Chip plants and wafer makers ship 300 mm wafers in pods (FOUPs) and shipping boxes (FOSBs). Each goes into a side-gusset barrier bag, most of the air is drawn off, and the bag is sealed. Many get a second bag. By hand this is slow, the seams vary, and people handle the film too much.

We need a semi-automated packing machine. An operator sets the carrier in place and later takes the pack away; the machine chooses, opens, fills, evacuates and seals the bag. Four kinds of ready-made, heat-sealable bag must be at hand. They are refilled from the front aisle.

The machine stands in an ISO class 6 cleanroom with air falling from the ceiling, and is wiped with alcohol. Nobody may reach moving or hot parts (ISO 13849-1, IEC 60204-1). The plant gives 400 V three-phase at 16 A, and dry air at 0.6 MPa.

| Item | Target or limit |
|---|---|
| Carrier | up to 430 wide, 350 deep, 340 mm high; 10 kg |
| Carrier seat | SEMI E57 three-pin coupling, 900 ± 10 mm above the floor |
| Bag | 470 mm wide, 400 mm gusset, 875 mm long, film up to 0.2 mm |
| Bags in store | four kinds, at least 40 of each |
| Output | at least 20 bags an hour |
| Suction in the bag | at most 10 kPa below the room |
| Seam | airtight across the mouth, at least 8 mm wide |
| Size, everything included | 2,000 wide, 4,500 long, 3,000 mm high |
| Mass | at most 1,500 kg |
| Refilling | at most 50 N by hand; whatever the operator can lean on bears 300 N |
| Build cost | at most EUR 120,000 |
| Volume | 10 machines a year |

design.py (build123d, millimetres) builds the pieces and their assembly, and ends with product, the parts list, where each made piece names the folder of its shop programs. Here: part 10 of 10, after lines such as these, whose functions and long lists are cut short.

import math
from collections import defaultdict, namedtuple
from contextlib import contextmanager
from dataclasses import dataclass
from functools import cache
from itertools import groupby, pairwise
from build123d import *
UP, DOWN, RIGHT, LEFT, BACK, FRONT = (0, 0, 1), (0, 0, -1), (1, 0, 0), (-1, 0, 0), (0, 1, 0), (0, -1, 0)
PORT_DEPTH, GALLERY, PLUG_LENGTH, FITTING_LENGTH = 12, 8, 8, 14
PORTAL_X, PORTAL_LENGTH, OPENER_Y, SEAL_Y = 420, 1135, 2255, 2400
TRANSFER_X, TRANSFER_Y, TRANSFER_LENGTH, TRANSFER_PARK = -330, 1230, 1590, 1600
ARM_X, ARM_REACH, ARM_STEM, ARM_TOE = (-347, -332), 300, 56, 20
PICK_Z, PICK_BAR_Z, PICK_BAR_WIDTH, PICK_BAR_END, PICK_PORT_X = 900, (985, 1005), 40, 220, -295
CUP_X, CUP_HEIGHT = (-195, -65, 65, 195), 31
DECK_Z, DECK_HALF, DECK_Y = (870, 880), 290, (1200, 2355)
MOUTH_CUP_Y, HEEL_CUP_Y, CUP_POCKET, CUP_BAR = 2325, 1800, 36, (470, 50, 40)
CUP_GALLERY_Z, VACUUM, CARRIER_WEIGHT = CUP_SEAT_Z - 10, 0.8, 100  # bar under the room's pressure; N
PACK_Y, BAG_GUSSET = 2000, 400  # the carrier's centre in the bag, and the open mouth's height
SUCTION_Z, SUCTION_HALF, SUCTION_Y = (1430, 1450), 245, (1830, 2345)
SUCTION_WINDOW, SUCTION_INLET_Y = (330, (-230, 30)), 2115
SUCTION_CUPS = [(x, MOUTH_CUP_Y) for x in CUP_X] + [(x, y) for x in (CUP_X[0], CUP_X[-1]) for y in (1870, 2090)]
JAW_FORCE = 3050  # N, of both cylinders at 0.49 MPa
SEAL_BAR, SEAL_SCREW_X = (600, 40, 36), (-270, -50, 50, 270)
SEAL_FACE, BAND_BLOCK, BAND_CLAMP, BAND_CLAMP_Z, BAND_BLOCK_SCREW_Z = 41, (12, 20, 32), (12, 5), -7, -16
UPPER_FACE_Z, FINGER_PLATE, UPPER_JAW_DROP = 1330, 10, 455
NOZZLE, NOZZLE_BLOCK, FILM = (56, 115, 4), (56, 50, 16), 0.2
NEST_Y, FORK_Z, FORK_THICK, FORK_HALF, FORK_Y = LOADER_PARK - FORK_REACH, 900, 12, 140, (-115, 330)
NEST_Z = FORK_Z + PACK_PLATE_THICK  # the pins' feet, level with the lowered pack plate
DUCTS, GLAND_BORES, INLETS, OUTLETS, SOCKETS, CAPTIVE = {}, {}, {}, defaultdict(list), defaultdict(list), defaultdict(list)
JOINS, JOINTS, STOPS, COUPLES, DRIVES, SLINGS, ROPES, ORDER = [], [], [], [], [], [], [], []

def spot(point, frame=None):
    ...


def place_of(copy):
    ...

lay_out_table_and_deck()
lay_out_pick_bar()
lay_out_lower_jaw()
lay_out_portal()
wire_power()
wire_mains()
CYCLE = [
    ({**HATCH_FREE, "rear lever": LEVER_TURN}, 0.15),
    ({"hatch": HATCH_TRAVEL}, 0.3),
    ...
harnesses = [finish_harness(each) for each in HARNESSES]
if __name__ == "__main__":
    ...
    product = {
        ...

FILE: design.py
        # Supplies: 400 V three-phase 16 A drops to the main switch in the supply panel, and dry air 0.6 MPa comes to the bulkhead under it; the host link drops to the cabinet.
        # Behind the main switch, one 13 A breaker feeds the 24 V 20 A supply with its electronic fuses; the other feeds the drive box and the pump's 2 A starter through two contactors in series.
        # The drive box shares out 230 V a phase: four two-axis servo drives (lift 750 W; transfer, loader and four portal motors 400 W, each on one cable
        #   for power, brake and encoder), and the impulse unit, which gives each heater band 21 V 57 A for 2 s through its jaw's chain and reads its temperature on a sense pair.
        # The safety controller takes both stop buttons, the locks of doors and hatch, and the panel and guard sensors on two channels, and the impulse unit's alarm;
        #   it drops the contactors, the drives' torque, both dump valves and the supply of the valve coils and the pack lift (24 V 1.2 A), and reads back each contactor and dump valve.
        #   Lower jaw and table vent on both sides and sink on their throttles.
        # The PLC serves the drives and touch panels by Ethernet; the valve terminal, with its vacuum switches, the bag's vacuum sensor, the pack lift and the end switches of all ten air actuators, by IO-Link;
        #   and the impulse unit, pump starter, signal columns, ioniser, and limit, tray and presence sensors at 24 V.
        "harnesses": harnesses,
        "order": ORDER,
        "show": [{"move": move, "seconds": seconds} for move, seconds in CYCLE],
        "spec": {
            "size": [1760, 4065, 2660],
            "grams": 1200000,  # an estimate, without bags and carrier
            "volts": 400,
            "watts": 5000,
            "hot": {"Heater band-1": 200, "Heater band-2": 200},  # for 2 s a weld
            "mates": [["Fork plate-1", "load port"]],
            "loads": [
                {"on": "Fork plate-1", "newtons": CARRIER_WEIGHT, "way": DOWN, "at": (0, NEST_Y, FORK_Z)},
                {"on": "Pack plate-1", "newtons": CARRIER_WEIGHT, "way": DOWN, "at": (0, NEST_Y, NEST_Z)},
                {"on": "Deck-1", "newtons": CARRIER_WEIGHT, "way": DOWN, "at": (0, PACK_Y, DECK_Z[1])},
                {"on": "Seal bar-2", "newtons": JAW_FORCE, "way": UP, "at": (0, SEAL_Y, UPPER_FACE_Z + SEAL_FACE - SEAL_BAR[2])},
            ],
            "flows": [  # suction, from the farthest cup or the nozzle's tip to the hose fitting
                {"of": "air", "bar": VACUUM, "bore": 3, "in": (CUP_X[-1], TRANSFER_PARK - ARM_REACH, PICK_Z + 2), "out": (PICK_PORT_X, TRANSFER_PARK - ARM_REACH, PICK_BAR_Z[1] + FITTING_LENGTH - 2)},
                {"of": "air", "bar": VACUUM, "bore": 3, "in": (CUP_X[0], MOUTH_CUP_Y, DECK_Z[1] - 1), "out": (CUP_BAR[0] / 2 + FITTING_LENGTH - 2, MOUTH_CUP_Y, CUP_GALLERY_Z)},
                {"of": "air", "bar": VACUUM, "bore": 3, "in": (*SUCTION_CUPS[4], SUCTION_Z[0] - CUP_HEIGHT + 2), "out": (CUP_X[-1], SUCTION_INLET_Y, SUCTION_Z[1] + FITTING_LENGTH - 2)},
                {"of": "air", "bar": VACUUM, "bore": 2, "in": spot((0, 0, NOZZLE[1] - 2), place_of("Nozzle-1")), "out": spot((0, 0, FITTING_LENGTH - 2), place_of(INLETS["Nozzle block"]))},
            ],
        },
    }
